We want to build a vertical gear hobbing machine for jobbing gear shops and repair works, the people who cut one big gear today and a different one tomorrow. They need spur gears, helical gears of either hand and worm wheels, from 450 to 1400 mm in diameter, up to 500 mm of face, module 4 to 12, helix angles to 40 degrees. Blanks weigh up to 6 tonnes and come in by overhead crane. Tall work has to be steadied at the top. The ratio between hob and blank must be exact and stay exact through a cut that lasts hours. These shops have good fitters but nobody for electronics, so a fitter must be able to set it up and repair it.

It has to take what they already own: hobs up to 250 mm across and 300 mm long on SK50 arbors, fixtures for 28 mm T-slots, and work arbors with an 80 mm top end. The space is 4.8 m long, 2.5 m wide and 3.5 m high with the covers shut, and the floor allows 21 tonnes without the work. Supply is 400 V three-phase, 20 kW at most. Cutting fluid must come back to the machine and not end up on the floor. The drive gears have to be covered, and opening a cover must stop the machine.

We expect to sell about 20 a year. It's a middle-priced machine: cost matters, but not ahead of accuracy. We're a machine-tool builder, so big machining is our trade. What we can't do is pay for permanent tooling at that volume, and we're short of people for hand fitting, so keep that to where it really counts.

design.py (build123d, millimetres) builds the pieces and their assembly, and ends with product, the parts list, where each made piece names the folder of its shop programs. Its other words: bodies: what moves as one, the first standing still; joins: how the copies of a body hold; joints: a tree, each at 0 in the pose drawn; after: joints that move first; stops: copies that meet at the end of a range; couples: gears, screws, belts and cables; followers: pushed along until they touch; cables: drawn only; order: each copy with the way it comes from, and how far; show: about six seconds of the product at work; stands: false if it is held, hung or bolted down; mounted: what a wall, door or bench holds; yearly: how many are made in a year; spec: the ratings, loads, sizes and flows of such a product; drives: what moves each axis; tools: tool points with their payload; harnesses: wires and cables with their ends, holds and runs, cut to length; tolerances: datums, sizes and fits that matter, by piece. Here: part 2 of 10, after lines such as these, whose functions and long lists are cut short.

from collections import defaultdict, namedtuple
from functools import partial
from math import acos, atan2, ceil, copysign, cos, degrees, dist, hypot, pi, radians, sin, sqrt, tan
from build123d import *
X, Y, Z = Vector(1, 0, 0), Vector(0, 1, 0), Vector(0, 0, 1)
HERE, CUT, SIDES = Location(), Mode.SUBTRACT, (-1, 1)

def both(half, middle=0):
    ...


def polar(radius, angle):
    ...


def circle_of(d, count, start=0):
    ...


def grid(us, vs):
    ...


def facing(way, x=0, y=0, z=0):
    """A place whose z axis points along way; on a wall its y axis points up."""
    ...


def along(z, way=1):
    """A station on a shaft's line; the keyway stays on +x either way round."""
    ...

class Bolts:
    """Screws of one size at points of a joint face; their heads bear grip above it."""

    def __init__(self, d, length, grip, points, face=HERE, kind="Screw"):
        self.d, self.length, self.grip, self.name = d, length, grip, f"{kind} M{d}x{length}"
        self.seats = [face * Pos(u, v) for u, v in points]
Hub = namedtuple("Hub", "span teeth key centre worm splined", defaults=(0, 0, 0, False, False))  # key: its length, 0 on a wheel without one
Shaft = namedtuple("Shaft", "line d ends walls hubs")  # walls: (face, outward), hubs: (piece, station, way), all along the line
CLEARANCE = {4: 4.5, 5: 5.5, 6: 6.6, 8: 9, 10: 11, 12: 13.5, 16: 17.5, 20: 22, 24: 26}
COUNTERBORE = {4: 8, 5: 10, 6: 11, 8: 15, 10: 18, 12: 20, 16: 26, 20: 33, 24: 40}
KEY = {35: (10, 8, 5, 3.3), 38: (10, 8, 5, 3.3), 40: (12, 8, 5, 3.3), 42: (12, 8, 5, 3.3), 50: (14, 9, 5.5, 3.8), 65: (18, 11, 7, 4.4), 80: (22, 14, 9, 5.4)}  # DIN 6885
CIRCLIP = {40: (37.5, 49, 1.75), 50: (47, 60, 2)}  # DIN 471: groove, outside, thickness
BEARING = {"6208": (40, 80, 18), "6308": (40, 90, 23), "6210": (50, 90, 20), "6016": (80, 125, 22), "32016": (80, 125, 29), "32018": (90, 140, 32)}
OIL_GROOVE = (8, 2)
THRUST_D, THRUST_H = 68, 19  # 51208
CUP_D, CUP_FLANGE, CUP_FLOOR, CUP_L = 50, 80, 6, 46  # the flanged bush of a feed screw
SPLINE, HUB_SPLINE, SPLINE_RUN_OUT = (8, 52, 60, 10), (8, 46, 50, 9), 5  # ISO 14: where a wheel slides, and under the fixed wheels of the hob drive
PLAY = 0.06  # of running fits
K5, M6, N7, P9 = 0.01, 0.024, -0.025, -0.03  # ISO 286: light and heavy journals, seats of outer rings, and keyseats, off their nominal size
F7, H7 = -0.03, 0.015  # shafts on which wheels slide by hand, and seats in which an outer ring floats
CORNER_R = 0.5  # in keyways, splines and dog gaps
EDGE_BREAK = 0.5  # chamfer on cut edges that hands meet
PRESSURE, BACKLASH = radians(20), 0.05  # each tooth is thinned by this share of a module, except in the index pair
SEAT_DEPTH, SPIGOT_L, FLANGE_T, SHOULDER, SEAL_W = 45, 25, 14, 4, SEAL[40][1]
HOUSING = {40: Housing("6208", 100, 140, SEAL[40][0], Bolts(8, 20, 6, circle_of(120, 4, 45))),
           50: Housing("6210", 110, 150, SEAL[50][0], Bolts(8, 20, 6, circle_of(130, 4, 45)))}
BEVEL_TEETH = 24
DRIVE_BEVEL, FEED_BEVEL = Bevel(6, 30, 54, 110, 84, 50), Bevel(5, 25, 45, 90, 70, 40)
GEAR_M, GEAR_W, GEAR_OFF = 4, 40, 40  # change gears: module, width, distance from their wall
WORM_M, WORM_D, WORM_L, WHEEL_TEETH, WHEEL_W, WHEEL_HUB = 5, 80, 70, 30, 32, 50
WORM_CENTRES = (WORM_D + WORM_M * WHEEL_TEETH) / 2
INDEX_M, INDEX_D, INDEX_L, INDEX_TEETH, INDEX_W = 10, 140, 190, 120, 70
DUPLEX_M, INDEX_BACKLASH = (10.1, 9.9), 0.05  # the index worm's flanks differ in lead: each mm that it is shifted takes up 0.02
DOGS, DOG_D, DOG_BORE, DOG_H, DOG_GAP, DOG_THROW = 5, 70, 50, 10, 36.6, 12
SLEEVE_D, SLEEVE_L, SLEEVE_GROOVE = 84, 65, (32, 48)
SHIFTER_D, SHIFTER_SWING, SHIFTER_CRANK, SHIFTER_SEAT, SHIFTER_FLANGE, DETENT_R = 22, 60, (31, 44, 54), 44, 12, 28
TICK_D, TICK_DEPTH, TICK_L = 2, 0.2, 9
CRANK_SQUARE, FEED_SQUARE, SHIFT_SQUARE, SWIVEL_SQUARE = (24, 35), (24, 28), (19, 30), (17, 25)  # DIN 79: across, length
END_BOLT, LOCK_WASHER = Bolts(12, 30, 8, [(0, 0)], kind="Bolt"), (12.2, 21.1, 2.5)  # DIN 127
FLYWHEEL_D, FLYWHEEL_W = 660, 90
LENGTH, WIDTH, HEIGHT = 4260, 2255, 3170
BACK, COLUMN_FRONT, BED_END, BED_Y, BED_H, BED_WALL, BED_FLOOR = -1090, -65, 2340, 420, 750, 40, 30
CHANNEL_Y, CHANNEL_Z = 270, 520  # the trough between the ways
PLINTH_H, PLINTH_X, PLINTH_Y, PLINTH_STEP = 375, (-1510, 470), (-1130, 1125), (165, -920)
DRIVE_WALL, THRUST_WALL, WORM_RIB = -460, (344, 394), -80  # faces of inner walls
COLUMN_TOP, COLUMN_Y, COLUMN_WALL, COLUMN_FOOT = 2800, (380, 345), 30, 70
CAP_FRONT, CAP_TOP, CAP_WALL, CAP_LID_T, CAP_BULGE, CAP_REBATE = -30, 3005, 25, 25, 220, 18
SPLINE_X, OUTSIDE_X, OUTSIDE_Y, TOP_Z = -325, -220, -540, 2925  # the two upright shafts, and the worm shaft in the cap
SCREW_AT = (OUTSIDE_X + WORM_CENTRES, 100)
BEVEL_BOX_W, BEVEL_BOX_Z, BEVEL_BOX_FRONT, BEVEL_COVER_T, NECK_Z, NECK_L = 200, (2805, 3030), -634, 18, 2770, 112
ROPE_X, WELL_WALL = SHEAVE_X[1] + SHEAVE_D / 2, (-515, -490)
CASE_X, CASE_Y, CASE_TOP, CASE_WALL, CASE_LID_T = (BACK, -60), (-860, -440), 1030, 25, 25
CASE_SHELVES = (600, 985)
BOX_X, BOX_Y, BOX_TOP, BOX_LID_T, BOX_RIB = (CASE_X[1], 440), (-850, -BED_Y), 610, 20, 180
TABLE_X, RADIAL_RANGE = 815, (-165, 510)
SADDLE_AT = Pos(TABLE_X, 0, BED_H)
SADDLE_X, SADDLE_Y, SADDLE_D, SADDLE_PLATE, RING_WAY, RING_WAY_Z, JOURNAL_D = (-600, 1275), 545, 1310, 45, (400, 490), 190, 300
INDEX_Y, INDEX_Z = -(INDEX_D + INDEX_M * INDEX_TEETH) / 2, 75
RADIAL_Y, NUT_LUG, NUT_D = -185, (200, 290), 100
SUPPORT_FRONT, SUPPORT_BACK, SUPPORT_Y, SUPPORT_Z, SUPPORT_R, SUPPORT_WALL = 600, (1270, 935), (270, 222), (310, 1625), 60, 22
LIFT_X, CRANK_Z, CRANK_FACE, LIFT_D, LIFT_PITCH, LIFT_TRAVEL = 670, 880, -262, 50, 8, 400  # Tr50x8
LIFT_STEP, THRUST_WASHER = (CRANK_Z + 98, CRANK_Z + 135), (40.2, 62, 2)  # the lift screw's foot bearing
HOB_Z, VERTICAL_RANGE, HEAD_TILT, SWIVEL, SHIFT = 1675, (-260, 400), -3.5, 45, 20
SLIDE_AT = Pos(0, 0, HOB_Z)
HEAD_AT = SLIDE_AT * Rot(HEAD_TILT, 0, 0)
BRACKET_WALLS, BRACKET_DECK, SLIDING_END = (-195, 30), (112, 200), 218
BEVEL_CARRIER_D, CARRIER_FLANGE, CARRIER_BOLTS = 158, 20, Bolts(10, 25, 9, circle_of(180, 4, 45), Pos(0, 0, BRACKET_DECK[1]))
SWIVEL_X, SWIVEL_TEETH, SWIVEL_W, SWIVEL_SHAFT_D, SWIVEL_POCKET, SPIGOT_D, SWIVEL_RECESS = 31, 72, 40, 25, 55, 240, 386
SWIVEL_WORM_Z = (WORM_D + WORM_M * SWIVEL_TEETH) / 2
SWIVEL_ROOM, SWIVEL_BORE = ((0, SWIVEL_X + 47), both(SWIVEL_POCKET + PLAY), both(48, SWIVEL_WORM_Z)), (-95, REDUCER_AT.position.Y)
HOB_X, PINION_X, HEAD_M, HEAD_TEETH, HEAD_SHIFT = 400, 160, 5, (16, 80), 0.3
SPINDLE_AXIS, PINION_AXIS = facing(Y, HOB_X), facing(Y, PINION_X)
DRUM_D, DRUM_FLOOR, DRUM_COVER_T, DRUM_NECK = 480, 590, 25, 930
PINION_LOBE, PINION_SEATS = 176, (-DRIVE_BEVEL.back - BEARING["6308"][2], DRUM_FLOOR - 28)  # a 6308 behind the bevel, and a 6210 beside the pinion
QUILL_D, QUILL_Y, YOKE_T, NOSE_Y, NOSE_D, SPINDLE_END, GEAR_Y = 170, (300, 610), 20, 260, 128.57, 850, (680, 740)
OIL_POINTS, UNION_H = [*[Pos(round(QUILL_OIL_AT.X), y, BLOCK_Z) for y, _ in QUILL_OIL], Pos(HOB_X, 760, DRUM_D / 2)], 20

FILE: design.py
# ---------------------------------------------------------------- the drive train
DRIVE_Z, DRIVE_STEP, FEED_Z, LINK_Y, CROSS_X, DIFF_X = 600, 240, 490, -740, 300, -890
TABLE_DRIVE_Z = BED_H + INDEX_Z
TAKE_OFF_Z = TABLE_DRIVE_Z - WORM_CENTRES
TAKE_OFF_X = OUTSIDE_X - sqrt(DRIVE_STEP**2 - (TAKE_OFF_Z - FEED_Z) ** 2)
CAGE_IN, CAGE_WALL, CAGE_END, CAGE_HUB_D, CAGE_BUSH_D, SUN_HUB_D = 72, 25, 110, 80, 50, 65
CAGE_NECK_D, CAGE_NECK_L = 92, 30  # holds the wheel so far out that the cage turns clear of the worm
CAGE_TOOLING = [facing(Y, x, 0, z) for x, z in grid(both(58), (-CAGE_IN - CAGE_WALL / 2, CAGE_END + CAGE_WALL / 2))]  # holes that hold it on the mill
LEAD_X, LEAD_Z = DIFF_X + CAGE_END + CAGE_WALL + CAGE_NECK_L + WHEEL_HUB / 2, DRIVE_Z - WORM_CENTRES
GEAR_WELLS = [(both(170, OUTSIDE_X), (-1050, -930), 285), (both(110, LEAD_X), (-950, -890), 330)]  # in the plinth, for gears to 96 and 72 teeth
WORM_BATH, BATH_WALL = ((95, THRUST_WALL[0] + 10), (RADIAL_Y - 65, WORM_RIB - 30), (FEED_Z - 75, FEED_Z - 28)), 15  # the feed worms dip in oil when the pump stands
CAP_WEIR = ((-288, -277), both(COLUMN_Y[1] - CAP_WALL), (COLUMN_TOP + CAP_WALL, TOP_Z - 23))
RADIAL_Z = FEED_Z + WORM_CENTRES
SCREW_SHOULDERS = {"Vertical screw": COLUMN_TOP - THRUST_H - TOP_Z, "Radial screw": CROSS_X - THRUST_WALL[1] - THRUST_H}
RADIAL_NUT_AT = facing(X, TABLE_X + NUT_LUG[1], RADIAL_Y, RADIAL_Z)
RADIAL_THREAD_END = -1400
STOP_D, STOP_SEAT, STOP_RIB = 60, (50, 45), (40, 440, 55)  # the stops take the feed's full force; in the column each stands on a rib
END_COVER_AT, END_COVER_SEAT, END_COVER_BOLTS = facing(X, BED_END, RADIAL_Y, RADIAL_Z), 100, Bolts(12, 45, 24, circle_of(160, 4, 45))
SADDLE_STOPS = [Pos(TABLE_X + end + face + side * STOP_D / 2, RADIAL_Y + 70, CHANNEL_Z) for end, face, side in zip(RADIAL_RANGE, NUT_LUG, SIDES)]
SLIDE_STOPS = [facing(X, WELL_WALL[1] + STOP_RIB[2], 0, HOB_Z + end + face + side * STOP_D / 2)
               for end, face, side in zip(VERTICAL_RANGE, (BRACKET_DECK[0], BRACKET_DECK[1] + CARRIER_FLANGE), SIDES)]
MOTOR_Y, MOTOR_H, MOTOR_PLATE_T = 780, 160, 25  # IEC 160L on feet
MOTOR_AT = Pos(BACK + 2, MOTOR_Y, PLINTH_H + MOTOR_PLATE_T)
MOTOR_Z = PLINTH_H + MOTOR_PLATE_T + MOTOR_H
MOTOR_BOLTS = Bolts(12, 40, 20, grid((108, 362), both(127)), kind="Bolt")
MOTOR_END_BOLT = Bolts(16, 35, 5, [(0, 0)], kind="Bolt")  # in the centre hole DIN 332 DS M16 of its shaft
MOTOR_WASHER, MOTOR_LOCK_WASHER = (CLEARANCE[16], 56, MOTOR_END_BOLT.grip), (16.2, 27.4, 3.5)  # ISO 7094, DIN 127
MOTOR_PLATE_BOLTS = Bolts(16, 50, MOTOR_PLATE_T, grid((90, 380), both(230)), Pos(0, 0, -MOTOR_PLATE_T), "Bolt")
PULLEY_D, PULLEY_W, PULLEY_X, BELT_RIBS, BELT_PITCH = (160, 400), 82, BACK - 108, 4, 19  # SPB
MOTOR_SHAFT_L, MOTOR_SHOULDER = 110, 3  # the shaft's end, and how far its shoulder stands out of the end shield
PULLEY_HUB_D, PULLEY_HUB = 60, (PULLEY_W - MOTOR_SHAFT_L, PULLEY_W + 2)  # the end bolt clamps the motor pulley's hub against that shoulder
BELT_CENTRES = dist((MOTOR_Y, MOTOR_Z), (DRIVE_STEP, DRIVE_Z))
BELL_AT, BELL_L = facing(Y, OUTSIDE_X, BED_Y, FEED_Z), 170
BELL_BOLTS = Bolts(12, 40, 20, circle_of(250, 4))
MOTOR_SOCKETS = {"main motor": (facing(-Y, 170, -100, MOTOR_H + 195), 40), "rapid motor": (facing(X, 80, 160, 155), 23),  # mouth, size
                 "pump": (facing(-X, -55, 88, 200), 17)}
COUPLING_SCREWS = [facing(Y, 0, hole / 2 + 12, z) for hole, z in ((40, 20), (38, 95))]
RAPID_BOLTS = Bolts(12, 30, 14, circle_of(265, 4, 45), kind="Bolt")  # IEC 132 B5
GEAR_PUMP_AT, GEAR_PUMP, GEAR_PUMP_BOLTS = facing(X, DRIVE_WALL + FLANGE_T, DRIVE_STEP, DRIVE_Z), (96, 64, 110), Bolts(8, 20, 10, circle_of(100, 4, 45))
JOINT_RING, JOINT_RING_AT = (140, 4), facing(X, CASE_X[1], LINK_Y, FEED_Z)  # O-ring between gear case and feed box
TANG = (8, 10)  # the slot in the input shaft's end that drives the gear pump
OIL_PIPE_D, SUCTION_D, PIPE_WALL, PIPE_BEND, PIPE_SOCKET, SUCTION_L = 8, 12, 1, 24, 10, 430
UNION_THREAD = {OIL_PIPE_D: 12, SUCTION_D: 16}  # DIN 2353, light series, pitch 1.5
PUMP_INLET = GEAR_PUMP_AT * facing(-Y, 0, -GEAR_PUMP[1] / 2, 45)
PUMP_OUTLETS = [GEAR_PUMP_AT * facing(Y, 0, GEAR_PUMP[1] / 2, z) for z in (30, 60, 90)]
SPRAY_START, CAP_START, RADIAL_START = [(at * Pos(0, 0, UNION_H - PIPE_SOCKET)).position for at in PUMP_OUTLETS]
SPRAY_Y, SPRAY_Z, JET_D = -DRIVE_STEP / 2, 705, 2.5
SPRAY_PIPE = [SPRAY_START, *[Vector(x, y, SPRAY_Z) for x, y in ((SPRAY_START.X, DRIVE_STEP), (SPRAY_START.X, SPRAY_Y), (DIFF_X - 145, SPRAY_Y))]]
JETS = [facing((X - 2 * Z).normalized(), SPRAY_START.X, 0, SPRAY_Z),  # onto the foot bevels, the cage wheel, the planets and the spur pair
        *[facing((-Y - Z).normalized(), x, SPRAY_Y, SPRAY_Z) for x in (LEAD_X, DIFF_X)], facing(-Z, DIFF_X - 118, SPRAY_Y, SPRAY_Z)]
RADIAL_PIPE = [RADIAL_START, *[Vector(x, y, SPRAY_Z) for x, y in ((RADIAL_START.X, DRIVE_STEP), (THRUST_WALL[0] - OIL_PIPE_D / 2, DRIVE_STEP),
                                                                  (THRUST_WALL[0] - OIL_PIPE_D / 2, RADIAL_Y + 60), (CROSS_X + 5, RADIAL_Y + 25))]]
CAP_PIPE = [CAP_START, *[Vector(x, y, CAP_TOP - 17) for x, y in ((CAP_START.X, DRIVE_STEP), (OUTSIDE_X + 30, SCREW_AT[1] + 15))],
            Vector(OUTSIDE_X + 54, SCREW_AT[1], TOP_Z + 35)]  # it fills the worm's bath, which overflows down the vertical screw and the spline shaft
CAP_PIPE_AT = Pos(CAP_START.X, CAP_START.Y)
PIPE_CLIPS = [Pos(DRIVE_WALL - BED_WALL / 2, SPRAY_Y, SPRAY_Z - OIL_PIPE_D / 2), facing(-X, THRUST_WALL[0], 120, SPRAY_Z)]
PIPE_CLIP_BOLT = Bolts(6, 25, 12, [(0, -14)])
END_BRACKET_X = (2220, 2290)
SHAFT_TUBE, SHAFT_TUBE_SEAT = (70, 3, 665), (69, 50)  # outside, wall and length; its turned end
SHAFT_TUBE_AT = facing(-X, END_BRACKET_X[1] - SEAT_DEPTH, INDEX_Y, TABLE_DRIVE_Z)
END_BRACKET_BOLTS = Bolts(16, 55, 28, grid((2090, 2170), (480, 600)), facing(-Y, y=-BED_Y))
MUFF_X, MUFF_L = 10, 100
MUFF_KEY, STUD_KEY = (MUFF_X + 25, 32), (GEAR_OFF + GEAR_W, 56)  # middle, length
CLUTCH_Z, CLUTCH_HUB_L, SHORT_REACH = 1002, 70, 185
CLUTCH_HUB_BORE, CLUTCH_HUB_KEY = 35, (CLUTCH_Z + 19, 28)  # the stub shaft's upper bearing passes over this end
PILOT_Z, PILOT_L, PILOT_GRIP = 39, 20, 0.04  # the bush in the clutch hub, in which the outside shaft stands
LONG_REACH = CASE_X[1] - TAKE_OFF_X
QUADRANT_T, QUADRANT_R, STUD_D, STUD_HEXAGON, STUD_R = 24, 115, 25, 46, GEAR_M * (48 + 80) / 2
QUADRANT_FORK, QUADRANT_SLOT = 50, (150, 330)  # a second arm lets an idler into the train, for the other hand
QUADRANT_ARMS = [HERE, Rot(0, 0, QUADRANT_FORK)]
IDLER_R = polar(STUD_R, QUADRANT_FORK)[0] + sqrt(DRIVE_STEP**2 - polar(STUD_R, QUADRANT_FORK)[1] ** 2)
QUADRANT_TOOLING = [Pos(polar(83, 180)), Pos(polar(83, 270)), *[arm * Pos(at) for arm, at in grid(QUADRANT_ARMS, grid((150, 300), both(28)))]]  # holes that hold it on the mill
QUADRANT_BOLT = Bolts(16, 45, QUADRANT_T, [(0, QUADRANT_R)], kind="Bolt")
QUADRANT_BOSS_D, QUADRANT_BOSS_L = 40, 42  # keeps the lead quadrant's bolt hole blind under the oil


def quadrant_place(pivot, driver, radius, reach):
    """A quadrant on its driven shaft, swung until its stud at radius stands reach from the driving shaft."""
    to = (pivot.inverse() * Pos(*driver)).position
    span = dist((0, 0), (to.X, to.Y))
    return pivot * Rot(0, 0, degrees(atan2(to.Y, to.X) + acos((span**2 + radius**2 - reach**2) / (2 * span * radius))))


# The machine is set for a spur gear of 60 teeth: index gears 24 / 60, and the lead gears swung out of mesh.
# These are driven by the feed shaft, so that a helix does not depend on the feed.
INDEX_QUADRANT = quadrant_place(facing(-X, BACK, INDEX_Y, TABLE_DRIVE_Z), (BACK, -DRIVE_STEP, DRIVE_Z), STUD_R, DRIVE_STEP)
LEAD_QUADRANT = quadrant_place(facing(-Y, LEAD_X, CASE_Y[0], LEAD_Z), (OUTSIDE_X, CASE_Y[0], FEED_Z), IDLER_R, GEAR_M * 48 + 15)
END_PLANES = [BACK - GEAR_OFF - k * GEAR_W for k in range(3)]
FRONT_PLANES = [CASE_Y[0] - GEAR_OFF - k * GEAR_W for k in range(3)]
SPEED_PLANE, FEED_PLANE = END_PLANES[2] - 10, FRONT_PLANES[2] - 20
# The feed's driven change gear sits on a sleeve, whose soft pin shears at its necks at 25 N m, before the screws push with 70 kN
SHEAR_SHOULDER, SHEAR_PIN, SHEAR_PIN_AT = FEED_PLANE + 16, (4, 38, 2), facing(X, z=FEED_PLANE + 9)
# An idler on a slotted arm reverses both feeds. It goes between a pair of feed gears with 112 teeth or less in all, and here stands parked
IDLER_POST_AT, IDLER_POST, IDLER_SLOT = facing(-Y, -112, CASE_Y[0], 780), (50, FRONT_PLANES[1] - FEED_PLANE), (70, 220)
IDLER_ARM_AT = IDLER_POST_AT * Rot(0, 0, 114) * Pos(-150, 0, IDLER_POST[1])
IDLER_BOLT = Bolts(16, 110, IDLER_POST[1] + QUADRANT_T + MOTOR_WASHER[2], [(0, 0)], kind="Bolt")
RADIAL_SQUARE, EJECTOR, EJECTOR_THREAD, EJECTOR_PIN = (24, 20), (16, 80), 30, (8, 20)  # a spring pin throws the crank off unless it is held on
CRANK_GUARD_AT, CRANK_GUARD_BOLTS = facing(-Y, CROSS_X, BOX_Y[0], FEED_Z), Bolts(6, 20, 8, circle_of(172, 4, 45))
DRIVE_TIP, FEED_TIP = DRIVE_BEVEL.front - 7, FEED_BEVEL.front - 7  # from a bevel's apex to the end of its shaft

HUBS = {
    **{f"Change gear {z}": Hub((0, GEAR_W), z, 32) for z in (48, 72, 80)},
    **{f"Speed gear {z}": Hub((0, GEAR_W), z, splined=True) for z in (46, 74)},  # 436 N m press the flanks with 50 MPa
    "Speed gear 60": Hub((0, GEAR_W), 60, 32),
    "Gear spacer": Hub((0, GEAR_W)),
    "Drive bevel": Hub((DRIVE_BEVEL.front, DRIVE_BEVEL.back), BEVEL_TEETH, 0, 72, splined=True),
    "Sliding bevel": Hub(None, BEVEL_TEETH, 0, 72),
    "Feed bevel": Hub((FEED_BEVEL.front, FEED_BEVEL.back), BEVEL_TEETH, 32, 60),
    "Clutch bevel": Hub((FEED_BEVEL.front - PLAY, FEED_BEVEL.back + PLAY), BEVEL_TEETH, 0, 60),
    "Sun bevel": Hub(None, BEVEL_TEETH, 0, 60),
    "Planet bevel": Hub(None, BEVEL_TEETH, 0, 60),
    "Differential gear": Hub(None, 60),
    "Cage wheel": Hub(None, WHEEL_TEETH),
    "Feed worm": Hub(both(WORM_L / 2), 1, 56, 0, True),
    "Screw wheel": Hub(None, WHEEL_TEETH),
    "Clutch wheel": Hub(both(WHEEL_HUB / 2 + PLAY), WHEEL_TEETH),
    "Clutch sleeve": Hub(None),
    "Index worm": Hub(None, 1, 0, 0, True),
    "Index wheel": Hub(None, INDEX_TEETH),
    "Swivel worm": Hub(None, 1, 0, 0, True),
    "Swivel wheel": Hub(None, SWIVEL_TEETH),
    "Pinion shaft": Hub(None, HEAD_TEETH[0]),
    "Spindle gear": Hub(None, HEAD_TEETH[1]),
    "Input pulley": Hub((0, PULLEY_W), 0, 70),
    "Flywheel": Hub((0, FLYWHEEL_W), 0, 70),
}

SHAFTS = {
    "Input shaft": Shaft(facing(X, 0, DRIVE_STEP, DRIVE_Z), 50, (SPEED_PLANE - GEAR_W, DRIVE_WALL), [(BACK, -1), (DRIVE_WALL, 1)],
                         [("Input pulley", PULLEY_X, 1), ("Speed gear 46", SPEED_PLANE, -1)]),
    "Main shaft": Shaft(facing(X, 0, 0, DRIVE_Z), 50, (SPEED_PLANE - GEAR_W, SPLINE_X - DRIVE_TIP), [(BACK, -1), (DRIVE_WALL, 1)],
                        [("Speed gear 74", SPEED_PLANE, -1), ("Speed gear 60", DIFF_X - CAGE_IN - CAGE_WALL - 1, -1), ("Drive bevel", SPLINE_X, -1)]),
    "Spline shaft": Shaft(facing(Z, SPLINE_X), 50, (DRIVE_Z + DRIVE_TIP, HEIGHT - 20), [(BED_H, -1), (CAP_TOP + CAP_LID_T, 1)],
                          [("Drive bevel", DRIVE_Z, 1), ("Sliding bevel", HOB_Z, 1), ("Flywheel", HEIGHT - 20 - FLYWHEEL_W, 1)]),
    "Head shaft": Shaft(SLIDE_AT * facing(X), 50, (SPLINE_X + DRIVE_TIP, PINION_X - DRIVE_TIP), list(zip(BRACKET_WALLS, SIDES)),
                        [("Drive bevel", SPLINE_X, 1), ("Drive bevel", PINION_X, -1)]),
    "Pinion shaft": Shaft(HEAD_AT * PINION_AXIS, 50, (PINION_SEATS[0] - 2, DRUM_NECK + 30 + FLYWHEEL_W), [(DRUM_NECK, 1)],
                          [("Drive bevel", 0, -1), ("Pinion shaft", 0, 1), ("Flywheel", DRUM_NECK + 30, 1)]),
    "Hob spindle": Shaft(HEAD_AT * SPINDLE_AXIS, 80, (NOSE_Y, SPINDLE_END), [], [("Spindle gear", GEAR_Y[0], 1)]),
    "Sun bevel": Shaft(facing(X, 0, -DRIVE_STEP, DRIVE_Z), SUN_HUB_D, None, [],
                       [("Differential gear", DIFF_X - CAGE_IN - CAGE_WALL - 1, -1), ("Sun bevel", DIFF_X, -1)]),
    "Cage": Shaft(facing(X, 0, -DRIVE_STEP, DRIVE_Z), CAGE_HUB_D, None, [], [("Cage wheel", LEAD_X, 1)]),
    "Front planet": Shaft(facing(-Y, DIFF_X, -DRIVE_STEP, DRIVE_Z), 40, None, [], [("Planet bevel", 0, 1)]),
    "Rear planet": Shaft(facing(Y, DIFF_X, -DRIVE_STEP, DRIVE_Z), 40, None, [], [("Planet bevel", 0, 1)]),
    "Differential shaft": Shaft(facing(X, 0, -DRIVE_STEP, DRIVE_Z), 40, (END_PLANES[2], DRIVE_WALL), [(BACK, -1), (DRIVE_WALL, 1)],
                                [("Feed bevel", DIFF_X, 1), ("Change gear 48", END_PLANES[1], -1)]),
    "Index stud": Shaft(INDEX_QUADRANT * Pos(STUD_R, 0), 40, None, [], [("Change gear 48", GEAR_OFF, 1), ("Change gear 72", GEAR_OFF + GEAR_W, 1)]),
    "Index shaft": Shaft(facing(X, 0, INDEX_Y, TABLE_DRIVE_Z), 40, (END_PLANES[1], MUFF_X - 1), list(zip(CASE_X, SIDES)),
                         [("Change gear 80", END_PLANES[0], -1), ("Feed worm", TAKE_OFF_X, 1), ("Index worm", TABLE_X, 1)]),
    "Table": Shaft(SADDLE_AT, JOURNAL_D, None, [], [("Index wheel", INDEX_Z, 1)]),
    "Take-off shaft": Shaft(facing(Y, TAKE_OFF_X, 0, TAKE_OFF_Z), 40, (FEED_PLANE - GEAR_W - 6 - FEED_SQUARE[1], CASE_Y[1]), list(zip(CASE_Y, SIDES)),
                            [("Clutch wheel", INDEX_Y, -1), ("Clutch sleeve", INDEX_Y - WHEEL_HUB / 2 - DOG_THROW, -1),
                             ("Change gear 72", FEED_PLANE, -1)]),
    "Feed idler": Shaft(IDLER_ARM_AT, 40, None, [], [("Gear spacer", GEAR_OFF, 1), ("Change gear 48", GEAR_OFF + GEAR_W, 1)]),
    "Lead idler": Shaft(LEAD_QUADRANT * Pos(IDLER_R, 0), 40, None, [], [("Gear spacer", GEAR_OFF, 1), ("Change gear 48", GEAR_OFF + GEAR_W, 1)]),
    "Lead stud": Shaft(LEAD_QUADRANT * QUADRANT_ARMS[1] * Pos(STUD_R, 0), 40, None, [],
                       [("Change gear 80", GEAR_OFF, 1), ("Change gear 72", GEAR_OFF + GEAR_W, 1)]),
    "Lead shaft": Shaft(facing(Y, LEAD_X, 0, LEAD_Z), 40, (FRONT_PLANES[1], BED_Y), [(CASE_Y[0], -1), (BED_Y, 1)],
                        [("Change gear 48", FRONT_PLANES[0], -1), ("Feed worm", -DRIVE_STEP, 1)]),
    "Feed shaft": Shaft(facing(Y, OUTSIDE_X, 0, FEED_Z), 40, (FEED_PLANE - GEAR_W, BED_Y + 85), [(CASE_Y[0], -1), (BED_Y, 1)],
                        [("Change gear 48", FEED_PLANE, -1), ("Feed bevel", OUTSIDE_Y, -1), ("Feed bevel", LINK_Y, -1), ("Change gear 48", FRONT_PLANES[1], -1)]),
    "Stub shaft": Shaft(facing(Z, OUTSIDE_X, OUTSIDE_Y), 40, (FEED_Z + FEED_TIP, CLUTCH_Z + PILOT_Z - 2), list(zip(CASE_SHELVES, SIDES)),
                        [("Feed bevel", FEED_Z, 1)]),
    "Outside shaft": Shaft(facing(Z, OUTSIDE_X, OUTSIDE_Y), 40, (CLUTCH_Z + PILOT_Z + 1, TOP_Z - FEED_TIP), [(NECK_Z, -1)],
                           [("Feed bevel", TOP_Z, -1), ("Clutch sleeve", CLUTCH_Z + CLUTCH_HUB_L - DOG_H, 1)]),
    "Top shaft": Shaft(facing(Y, OUTSIDE_X, 0, TOP_Z), 40, (BEVEL_BOX_FRONT - 20, COLUMN_Y[1]), list(zip(both(COLUMN_Y[1]), SIDES)),
                       [("Feed bevel", OUTSIDE_Y, -1), ("Feed worm", SCREW_AT[1], 1)]),
    "Vertical screw": Shaft(facing(Z, *SCREW_AT, TOP_Z), 40, (-1440, 40), [], [("Screw wheel", 0, 1)]),
    "Link shaft": Shaft(facing(X, 0, LINK_Y, FEED_Z), 40, (OUTSIDE_X + FEED_TIP, CROSS_X - FEED_TIP), [(BOX_X[0], -1), (BOX_RIB, 1)],
                        [("Feed bevel", OUTSIDE_X, 1), ("Feed bevel", CROSS_X, -1)]),
    "Cross shaft": Shaft(facing(Y, CROSS_X, 0, FEED_Z), 40, (BOX_Y[0] - 55 - RADIAL_SQUARE[1], WORM_RIB), [(BOX_Y[0], -1), (WORM_RIB, 1)],
                         [("Clutch bevel", LINK_Y, 1), ("Clutch sleeve", LINK_Y + FEED_BEVEL.back + DOG_THROW, 1), ("Feed worm", RADIAL_Y, 1)]),
    "Radial screw": Shaft(facing(-X, CROSS_X, RADIAL_Y, RADIAL_Z), 40, (CROSS_X - BED_END - 10, 40), [], [("Screw wheel", 0, 1)]),
    "Head swivel": Shaft(HEAD_AT * facing(X), SPIGOT_D, None, [], [("Swivel wheel", SWIVEL_X, 1)]),
    "Swivel shaft": Shaft(SLIDE_AT * facing(Y, SWIVEL_X, 0, SWIVEL_WORM_Z), SWIVEL_SHAFT_D, (-90, SWIVEL_BORE[1] + 2 + SWIVEL_SQUARE[1]), [],
                          [("Swivel worm", 0, 1)]),
    "Lift screw": Shaft(SADDLE_AT * facing(Z, LIFT_X), 40, (CRANK_Z + FEED_TIP, SUPPORT_Z[1] + 12), [], [("Feed bevel", CRANK_Z, 1)]),
    "Crank shaft": Shaft(SADDLE_AT * facing(Y, LIFT_X, 0, CRANK_Z), 40, (CRANK_FACE - 55, -FEED_TIP), [], [("Feed bevel", 0, -1)]),
}

# Wheels in mesh, as (shaft, hub): each one's teeth are timed to the second's.
MESHES = [
    (("Input shaft", 1), ("Main shaft", 0)), (("Spline shaft", 0), ("Main shaft", 2)), (("Head shaft", 0), ("Spline shaft", 1)),
    (("Pinion shaft", 0), ("Head shaft", 1)), (("Hob spindle", 0), ("Pinion shaft", 1)),
    (("Sun bevel", 0), ("Main shaft", 1)), (("Front planet", 0), ("Sun bevel", 1)), (("Rear planet", 0), ("Sun bevel", 1)),
    (("Differential shaft", 0), ("Front planet", 0)), (("Index stud", 1), ("Differential shaft", 1)), (("Index shaft", 0), ("Index stud", 0)),
    (("Table", 0), ("Index shaft", 2)), (("Take-off shaft", 0), ("Index shaft", 1)), (("Feed shaft", 0), ("Take-off shaft", 2)),
    (("Stub shaft", 0), ("Feed shaft", 1)), (("Top shaft", 0), ("Outside shaft", 0)), (("Vertical screw", 0), ("Top shaft", 1)),
    (("Link shaft", 0), ("Feed shaft", 2)), (("Cross shaft", 0), ("Link shaft", 1)), (("Radial screw", 0), ("Cross shaft", 2)),
    (("Lead shaft", 1), ("Cage", 0)), (("Lead stud", 0), ("Lead shaft", 0)), (("Lead idler", 1), ("Lead stud", 1)),
    (("Swivel shaft", 0), ("Head swivel", 0)), (("Lift screw", 0), ("Crank shaft", 0)),
]

# Keys (middle, length) and circlips (face, side) besides those of the hubs and bearings
MORE_KEYS = {"Index shaft": [(MUFF_X - 25, 32)], "Feed shaft": [(BED_Y + 60, 32)]}
MORE_CLIPS = {"Index shaft": [(MUFF_X - MUFF_L / 2, -1)],
              "Differential shaft": [(DIFF_X - CAGE_IN - CAGE_WALL - GEAR_W - 1.1, -1), (LEAD_X + WHEEL_HUB / 2 + 0.1, 1)],
              "Lift screw": [(LIFT_STEP[0] - PLAY, -1)], "Crank shaft": [(CRANK_FACE - PLAY, -1)]}
MIDDLE_WALLS = {name: [(-BED_Y, -1)] for name in ("Lead shaft", "Feed shaft")}  # a third bearing, where they enter the bed
BUSHED = {"Planet bevel": [48], "Clutch bevel": [46, 69], "Sun bevel": [48, 115]}  # where their plain bushes start
SHOULDERED = ("Spline shaft", "Pinion shaft")  # their bearings stand against shoulders, not circlips
BACKED = {"Pinion shaft": -DRIVE_BEVEL.back}  # a hub's face that stands against a bearing


def shifter_place(shaft, way, engaged=False):
    """On a clutch sleeve's axis, at the middle of its groove's throw: z points to the lever, y along the sleeve."""
    _, station, side = SHAFTS[shaft].hubs[1]
    groove = Plane(SHAFTS[shaft].line * along(station, side) * Pos(0, 0, sum(SLEEVE_GROOVE) / 2 + DOG_THROW * (engaged - 0.5)))
    return Plane(groove.origin, x_dir=groove.z_dir.cross(way), z_dir=way).location


SHIFTERS = {"feed clutch": (shifter_place("Take-off shaft", X), LONG_REACH), "radial clutch": (shifter_place("Cross shaft", X), SHORT_REACH),
            "vertical clutch": (shifter_place("Outside shaft", -Y, True), SHORT_REACH)}
# A pin in the feed clutch's shifter faces a switch while the clutch is open: only then can the rapid motor start
FLAG, FLAG_Z = (10, 90), 180
FLAG_AT = Rot(0, 0, 90 - SHIFTER_SWING / 2) * facing(X, 2 - SHIFTER_D / 2, 0, FLAG_Z)
FLAG_OPEN = SHIFTERS["feed clutch"][0] * Rot(0, 0, SHIFTER_SWING / 2) * FLAG_AT
CLUTCH_SWITCH_AT = FLAG_OPEN * along(FLAG[1] + 2, -1)
CLUTCH_TIES = [facing(-Y, -115, CASE_Y[0], 560) * Rot(0, 0, 180), Pos(-330, CASE_Y[0] - 45, PLINTH_H) * Rot(0, 0, 90)]


def span_of(hub):
    piece, station, way = hub
    return HUBS[piece].span and sorted(station + way * z for z in HUBS[piece].span)


def keys_of(name):
    hubs = SHAFTS[name].hubs
    keys = [(sum(span_of(hub)) / 2, HUBS[hub[0]].key) for hub in hubs if HUBS[hub[0]].key]
    return keys + [(station + way * 38, 32) for piece, station, way in hubs if piece == "Clutch sleeve"] + MORE_KEYS.get(name, [])


def splines_of(name):
    """The spans of a shaft that are splined for its hubs."""
    spans = [span_of(hub) for hub in SHAFTS[name].hubs if HUBS[hub[0]].splined]
    return [(low - SPLINE_RUN_OUT * (1 + (low - SHAFTS[name].ends[0] < 10)), top + SPLINE_RUN_OUT * (1 + (SHAFTS[name].ends[1] - top < 10))) for low, top in spans]


def washered_ends(name):
    """The ends of a shaft, as (z, outward), at which a washer and a bolt hold the last hub."""
    faces = [z for hub in SHAFTS[name].hubs for z in span_of(hub) or ()]
    return [(z, side) for z, side in zip(SHAFTS[name].ends, SIDES) if z in faces]


def bearing_back(d, face, out):
    return face - out * (SHOULDER + BEARING[HOUSING[d].bearing][2])


def bearing_seats(name):
    """The spans of a shaft on which its ball bearings are pressed."""
    shaft = SHAFTS[name]
    return sorted(sorted((bearing_back(shaft.d, face, out), face - out * SHOULDER)) for face, out in shaft.walls + MIDDLE_WALLS.get(name, []))


def clips_of(name):
    """The circlips of a shaft as (start, free side): beside each hub, and behind each bearing."""
    shaft = SHAFTS[name]
    faces = [pair for hub in shaft.hubs for pair in zip(span_of(hub) or (), SIDES)]
    faces = [(z, side) for z, side in faces if z not in (*shaft.ends, BACKED.get(name)) and (z, -side) not in faces] + MORE_CLIPS.get(name, [])
    if name not in SHOULDERED:
        faces += [(bearing_back(shaft.d, face, out), -out) for face, out in shaft.walls + MIDDLE_WALLS.get(name, [])]
    return sorted((z - CIRCLIP[shaft.d][2] * (side < 0), side) for z, side in faces)


# ---------------------------------------------------------------- features


def block(xs, ys, zs, r=0, along=Axis.Z, mode=Mode.ADD):
    """A block between limits; r rounds its edges along one axis."""
    (x0, x1), (y0, y1), (z0, z1) = sorted(xs), sorted(ys), sorted(zs)
    solid = Solid.make_box(x1 - x0, y1 - y0, z1 - z0, Plane((x0, y0, z0)))
    add(solid.fillet(r, solid.edges().filter_by(along)) if r else solid, mode=mode)


def boss(d, span, *places, mode=Mode.ADD):
    """A cylinder over span along the z axis of each place."""
    solid = Solid.make_cylinder(d / 2, abs(span[1] - span[0]), Plane.XY.offset(min(span)))
    add([solid.moved(at) for at in places or [HERE]], mode=mode)


def bore(d, span, *places):
    boss(d, span, *places, mode=CUT)


def outline(corners, plane=Plane.XY):
    """A sketch through corners (u, v) or (u, v, radius)."""
    with BuildSketch(plane) as sketch:
        with BuildLine():
            Polyline(*[c[:2] for c in corners], close=True)
        make_face()
        for u, v, radius in (c for c in corners if len(c) == 3):
            fillet(sketch.vertices().sort_by_distance((u, v, 0))[0], radius)
    return sketch.sketch

def prism(corners, way, span, mode=Mode.ADD):
    """An outline in (y, z), (x, z) or (x, y), extruded over span along X, Y or Z."""
    plane = Plane.YZ.offset(span[0]) if way == X else Plane.XZ.offset(-span[0]) if way == Y else Plane.XY.offset(span[0])
    extrude(outline(corners, plane), span[1] - span[0], dir=way, mode=mode)


def turned(corners, at=HERE, mode=Mode.ADD):
    """An outline in (radius, z), revolved about the z axis of a place."""
    add(Solid.revolve(outline(corners, Plane.XZ).face(), 360, Axis.Z).moved(at), mode=mode)


def stepped(*steps, start=0, hole=0, edge=1):
    """A turned piece of steps (diameter, up to z), chamfered at both ends."""
    corners, z = [(hole / 2, start), (steps[0][0] / 2 - edge, start)], start + edge
    for d, end in steps:
        corners += [(d / 2, z), (d / 2, end)]
        z = end
    corners[-1:] = [(d / 2, z - edge), (d / 2 - edge, z), (hole / 2, z)]
    turned(corners)


def hub_between(d, span, faces):
    """A hub over span, blended into the two faces of its wheel."""
    (low, top), r = faces, d / 2
    turned([(0, span[0]), (r, span[0]), (r, low, 1), (r + 1.1, low), (r + 1.1, top), (r, top, 1), (r, span[1]), (0, span[1])])


def relief(d, pitch, shoulder, way):
    """A DIN 76 undercut between a shoulder and the thread that leaves it along way."""
    ends, floor = (shoulder, shoulder + way * 2 * pitch), d / 2 - 0.75 * pitch
    turned([(floor, ends[0]), (d / 2 + 0.5, ends[0]), (d / 2 + 0.5, ends[1]), (floor, ends[1])], mode=CUT)


def flats(across, sides, span, mode=Mode.ADD, turn=0):
    radius = across / 2 / cos(pi / sides)
    prism(circle_of(2 * radius, sides, 180 / sides + turn), Z, span, mode)


def tap(bolts, *places):
    """The tapped holes under a set of screws."""
    bore(bolts.d, (bolts.grip - bolts.length - bolts.d / 2, 0), *[at * seat for at in places or [HERE] for seat in bolts.seats])


def drill(bolts, sink=0, at=HERE):
    """The clearance holes of a set of screws, counterbored by sink above the heads' seats."""
    bore(CLEARANCE[bolts.d], (0, bolts.grip), *[at * seat for seat in bolts.seats])
    if sink:
        bore(COUNTERBORE[bolts.d], (bolts.grip, bolts.grip + sink), *[at * seat for seat in bolts.seats])


def keyed_bore(d, span, play=0, key=None, leads=(1, 1)):
    width, _, _, depth = key or KEY[d]
    fit_bore(d + play, span, leads)
    block((0, d / 2 + depth), both((width + play) / 2), span, CORNER_R, mode=CUT)


def fit_bore(d, span, leads=(1, 1)):
    """A bore about the z axis, with a lead-in at either end."""
    (low, top), r = span, d / 2
    turned(list(dict.fromkeys([(0, low), (r + leads[0], low), (r, low + leads[0]), (r, top - leads[1]), (r + leads[1], top), (0, top)])), mode=CUT)


def keyseat(d, middle, length, key=None):
    width, height, depth, _ = key or KEY[d]
    with BuildSketch(Plane.YZ.offset(d / 2 - depth)) as seat:
        with Locations((0, middle)):
            SlotOverall(length, width + P9, rotation=90)
    extrude(seat.sketch, height, mode=CUT)


def spline_section(play=0, size=SPLINE):
    """An ISO 14 straight spline; play comes off the shaft."""
    count, minor, major, width = size
    with BuildSketch() as section:
        with PolarLocations(major / 4, count):
            Rectangle(major / 2 + 2, width - play)
        Circle((major - play) / 2, mode=Mode.INTERSECT)
        Circle((minor - play) / 2)
        fillet([corner for corner in section.vertices() if Vector(corner).length > (minor + major) / 4], CORNER_R)
    return section.sketch


def splined(span, play=0, mode=Mode.ADD, size=SPLINE):
    extrude(spline_section(play, size).moved(Pos(0, 0, span[0])), span[1] - span[0], mode=mode)


def spline_gaps(span):
    """Cuts the spline for a hub into a shaft of 50."""
    teeth = spline_section(-F7, HUB_SPLINE)
    with BuildSketch(Plane.XY.offset(span[0])) as gaps:
        Circle(HUB_SPLINE[2] / 2 + 1)
        add(teeth, mode=CUT)
    extrude(gaps.sketch, span[1] - span[0], mode=CUT)


def way_edges(ys, top):
    """The sections (y, height) of the chamfers along a pair of ways that lie between ys on each side."""
    cutter = [(-2 - EDGE_BREAK, 2), (2, 2), (2, -2 - EDGE_BREAK)]
    return [[(side * (y + out * u), top + v) for u, v in cutter] for side in SIDES for out, y in zip(SIDES, ys)]


def tee(middle, top, slot):
    """The corners of a T-slot's section."""
    throat, room, high, deep = slot
    mouth = [(throat / 2 + EDGE_BREAK, top), (throat / 2, top - EDGE_BREAK)]
    side = [*mouth, (throat / 2, top - deep + high), (room / 2, top - deep + high), (room / 2, top - deep)]
    return [(middle + u, v) for u, v in side] + [(middle - u, v) for u, v in side[::-1]]


def half_tooth(module, teeth, radius, shift=0, thinning=BACKLASH):
    """Half the angle that a 20 degree involute tooth takes at a radius."""
    def involute(angle):
        return tan(angle) - angle
    pitch = module * teeth / 2
    thick = module * (pi / 2 + 2 * shift * tan(PRESSURE) - thinning)
    return degrees(thick / 2 / pitch + involute(PRESSURE) - involute(acos(min(1, pitch * cos(PRESSURE) / radius))))


def gear_section(module, teeth, shift=0, thinning=BACKLASH):
    """An involute wheel with a tooth on +x, and the root fillets that the hob leaves."""
    pitch = module * teeth / 2
    base, root, tip = pitch * cos(PRESSURE), pitch + module * (shift - 1.25), pitch + module * (shift + 1)
    fillet_of_root = (((base, 0), (root + 0.14 * module, 0.125), (root + 0.025 * module, 0.44)) if base > root else
                      ((root + 0.2 * module, 0), (root + 0.07 * module, 0.076), (root, 0.24)))
    foot, edges = fillet_of_root[0][0], []
    flank = [(r, half_tooth(module, teeth, r, shift, thinning)) for r in (foot, (foot + tip) / 2, tip)]
    for k in range(teeth):
        at, step = 360 * k / teeth, 360 / teeth
        rising, falling = [polar(r, at - a) for r, a in flank], [polar(r, at + a) for r, a in flank[::-1]]
        rounds = [[polar(r, middle + side * (flank[0][1] + degrees(run * module * (1 - shift) / r))) for r, run in fillet_of_root]
                  for middle, side in ((at, 1), (at + step, -1))]
        edges += [Edge.make_three_point_arc(*points) for points in (*rounds, rising, falling)]
        edges += [Edge.make_line(rising[-1], falling[0]), Edge.make_line(*[points[-1] for points in rounds])]
    return Face(Wire(edges))


def spur_teeth(module, teeth, span, shift=0):
    extrude(gear_section(module, teeth, shift).moved(Pos(0, 0, span[0])), span[1] - span[0], dir=Z)


def worm_flank(side, radius, turn):
    """Where a flank of the groove lies along the hob of the feed and swivel wheels, so many turns from the middle."""
    return pi * WORM_M * turn + side * (WORM_M * (pi / 4 - BACKLASH / 2) + (radius - WORM_D / 2) * tan(PRESSURE))


def generated(flank, side, teeth, centres, z, depth):
    """The point of a wheel's tooth in the plane z that the hob's flank cuts at a depth from its own axis."""
    def rack(u):
        return flank(side, hypot(u, z), atan2(z, u) / (2 * pi))
    rolling, x = (flank(side, 0, 1) - flank(side, 0, 0)) * teeth / (2 * pi), centres - depth
    y = (x - rolling) * 0.02 / (rack(depth + 0.01) - rack(depth - 0.01))  # here the flank's normal passes through the pitch point
    return Vector(x, y, z).rotate(Axis.Z, degrees((rack(depth) - y) / rolling))


def throat(module, teeth, worm_d, z):
    """The radius of a worm wheel's hollow rim in the plane z."""
    gorge = worm_d / 2 + module
    return module * (teeth / 2 + 1) + gorge - sqrt(gorge**2 - z**2)


def wheel_teeth(module, teeth, width, worm_d, flank=worm_flank):
    """Throated teeth, generated to match a right-hand single-start worm, which they touch along lines across the face."""
    centres, step, sections = (module * teeth + worm_d) / 2, 360 / teeth, []
    for z in (width * k / 4 for k in range(-2, 3)):
        foot, sides = sqrt((worm_d / 2 + 1.1 * module) ** 2 - z**2), []
        for side in SIDES:
            top = centres - throat(module, teeth, worm_d, z)
            for _ in range(20):
                top += (hypot(*tuple(generated(flank, side, teeth, centres, z, top))[:2]) - throat(module, teeth, worm_d, z)) / 2
            sides.append([generated(flank, side, teeth, centres, z, foot + (top - foot) * k / 4) for k in range(5)])
        (rising, falling), onward = sides, sides[0][0].rotate(Axis.Z, step)
        root = (falling[0] + onward) / 2 + Z.cross(onward - falling[0]) * 0.45
        sections.append(Wire([Edge.make_spline(rising, parameters=list(range(5))), Edge.make_line(rising[-1], falling[-1]),
                              Edge.make_spline(falling[::-1], parameters=list(range(5))), Edge.make_three_point_arc(falling[0], root, onward)]))
    tooth = Shell.make_loft(sections).faces()
    rim = [face.rotate(Axis.Z, step * k) for k in range(teeth) for face in tooth]
    ends = [Face(Wire([face.edges().sort_by(Axis.Z)[end] for face in rim])) for end in (0, -1)]
    add(Solid(Shell(rim + ends)))


def bevel_teeth(bevel, hub_d, back):
    """A straight mitre gear with its apex at the origin, and a hub up to z = back."""
    module, pitch, lean = bevel.module, bevel.module * BEVEL_TEETH / 2, sqrt(0.5)
    cone, toe = pitch / lean, 1 - bevel.face * lean / pitch
    tip, root = [(pitch + h * lean, pitch - h * lean) for h in (module, -2 * module)]
    turned([(0, bevel.front), (2 * pitch * toe - bevel.front, bevel.front), (tip[0] * toe, tip[1] * toe), tip, root,
            (hub_d / 2, root[1], 2), (hub_d / 2, back), (0, back)])
    virtual = BEVEL_TEETH / lean
    flank = [polar(r, 180 / virtual - half_tooth(module, virtual, r, -0.03)) for r in (cone - module, cone, cone + 1.2 * module)]
    floor = (cone - 1.4 * module) * lean  # of the fully rounded root
    sections = []
    for size in (toe - 0.05, 1.05):
        left, right = [[Vector(u * lean, s * v, 2 * pitch - u * lean) * size for u, v in flank] for s in SIDES]
        sections.append(Wire([Edge.make_three_point_arc(*left), Edge.make_line(left[2], right[2]), Edge.make_three_point_arc(*right[::-1]),
                              Edge.make_three_point_arc(right[0], Vector(floor, 0, 2 * pitch - floor) * size, left[0])]))
    gap = Solid.make_loft(sections, ruled=True)
    add([gap.moved(Rot(0, 0, 360 * (k + 0.5) / BEVEL_TEETH)) for k in range(BEVEL_TEETH)], mode=CUT)


def worm_thread(module, pitch_d, length):
    """A right-hand single-start worm about z = 0, with a crest on +x there."""
    lead, pitch = pi * module, pitch_d / 2
    boss(pitch_d + 2 * module, both(length / 2), Rot(0, 0, 90))
    side = [(pitch + h, lead / 4 + module * BACKLASH / 2 + h * tan(PRESSURE)) for h in (-1.25 * module, 1.2 * module)]
    section = outline(side + [(r, -z) for r, z in side[::-1]], Plane.XZ).face()
    groove = Solid.sweep(section, Wire([Edge.make_helix(lead, lead, pitch)]), is_frenet=True)
    turns = ceil(length / 2 / lead + 0.5)
    for k in range(-turns, turns + 1):
        add(groove.moved(Pos(0, 0, (k - 0.5) * lead)), mode=CUT, clean=False)


def duplex_flank(side, radius, turn, backlash=INDEX_BACKLASH):
    """Where a flank of the index worm's groove lies along z, so many turns from the middle. Each flank has a lead of its own."""
    return pi * DUPLEX_M[side > 0] * turn + side * (pi * INDEX_M / 4 + backlash / 2 + (radius - INDEX_D / 2) * tan(PRESSURE))


def duplex_thread():
    """A right-hand worm whose thread thickens toward +z, with a crest on +x at z = 0."""
    root, top = INDEX_D / 2 - 1.25 * INDEX_M, INDEX_D / 2 + 1.2 * INDEX_M
    boss(INDEX_D + 2 * INDEX_M, both(INDEX_L / 2), Rot(0, 0, 90))
    turns = ceil(INDEX_L / 2 / (pi * INDEX_M))
    for k in range(-turns, turns + 1):
        rails = [Edge.make_helix(lead, lead, r, (0, 0, duplex_flank(side, r, k - 0.5)))
                 for side, r in ((-1, root), (-1, top), (1, top), (1, root)) for lead in [pi * DUPLEX_M[side > 0]]]
        walls = [Face.make_surface_from_curves(a, b) for a, b in zip(rails, rails[1:] + rails[:1])]
        ends = [Face(Wire.make_polygon([rail @ t for rail in rails])) for t in (0, 1)]
        add(Solid(Shell(walls + ends)), mode=CUT, clean=False)


def dogs(face, way, start=0):
    """Cuts the gaps into a clutch face; way points into the metal."""
    floor = face + way * DOG_H
    turned([(0, face), (DOG_BORE / 2, face), (DOG_BORE / 2, floor, 1), (0, floor)], mode=CUT)
    sector = outline([polar(r, side * DOG_GAP / 2) for r, side in ((10, -1), (DOG_D, -1), (DOG_D, 1), (10, 1))], Plane.XY.offset(face))
    gap = Solid.extrude(sector.face(), Z * way * (DOG_H + CORNER_R))
    gap = gap.fillet(CORNER_R, edges_at(gap, z=floor + way * CORNER_R))
    add([gap.moved(Rot(0, 0, start + 360 * k / DOGS)) for k in range(DOGS)], mode=CUT)


def housing_seats(d, *places):
    """The bores and tapped holes for flanged bearing housings."""
    size = HOUSING[d]
    bore(size.spigot, (-SEAT_DEPTH, 0), *places)
    tap(size.bolts, *places)


def thrust_seats(faces, at):
    """A feed screw's wall between two 51208: the first sits in a recess, the second in a flanged bush."""
    boss(100, (faces[0] - 5, faces[1] - CUP_FLOOR), at)
    bore(CUP_D, faces, at)
    bore(THRUST_D + N7, (faces[0] - 5, faces[0]), at)


def arc_slot(radius, start, angle, width, span, at=HERE):
    with BuildSketch(Plane(at).offset(span[0])) as slot:
        SlotArc(Edge.make_circle(radius, start_angle=start, end_angle=start + angle), width)
    extrude(slot.sketch, span[1] - span[0], dir=Plane(at).z_dir, mode=CUT)


def oval(size, span, *places, mode=Mode.ADD):
    with BuildSketch(*[Plane(at).offset(span[0]) for at in places or [HERE]]) as sketch:
        SlotOverall(*size)
    extrude(sketch.sketch, span[1] - span[0], mode=mode)


def pad(size, span, at=HERE, r=0, mode=Mode.ADD):
    """A rectangle about a place, over span along its z axis."""
    solid = Solid.make_box(*size[:2], span[1] - span[0], Plane((-size[0] / 2, -size[1] / 2, span[0])))
    add((solid.fillet(r, solid.edges().filter_by(Axis.Z)) if r else solid).moved(at), mode=mode)


def oil_grooves(length, places):
    for at in places:
        oval((length, OIL_GROOVE[0]), (-OIL_GROOVE[1], 0), at, mode=CUT)


def edges_at(part, **where):
    """The edges that lie wholly in the planes given as x=, y= or z=."""
    return part.edges().filter_by(lambda e: all(abs(getattr(e @ t, k.upper()) - v) < 0.01 for k, v in where.items() for t in (0, 0.4, 1)))


def shaft_seats(*walls):
    """The seats in a casting for the bearing housings of (shaft, number of its wall)."""
    for name, k in walls:
        housing_seats(SHAFTS[name].d, SHAFTS[name].line * along(*SHAFTS[name].walls[k]))


def shaft_features(name):
    """Keyseats, splines, circlip grooves and tapped ends."""
    d = SHAFTS[name].d
    groove, _, width = CIRCLIP[d]
    for middle, length in keys_of(name):
        keyseat(d, middle, length)
    for span in splines_of(name):
        spline_gaps(span)
    for z, _ in clips_of(name):
        turned([(groove / 2, z), (d / 2 + 1, z), (d / 2 + 1, z + width), (groove / 2, z + width)], mode=CUT)
    for end in washered_ends(name):
        tap(END_BOLT, along(*end))


def ticks(d, count, arc=360, start=0):
    """The places of the cutter that engraves the graduations of a rim."""
    return [Pos(polar((d + TICK_D) / 2 - TICK_DEPTH, start + arc * k / count)) for k in range(count + (arc < 360))]
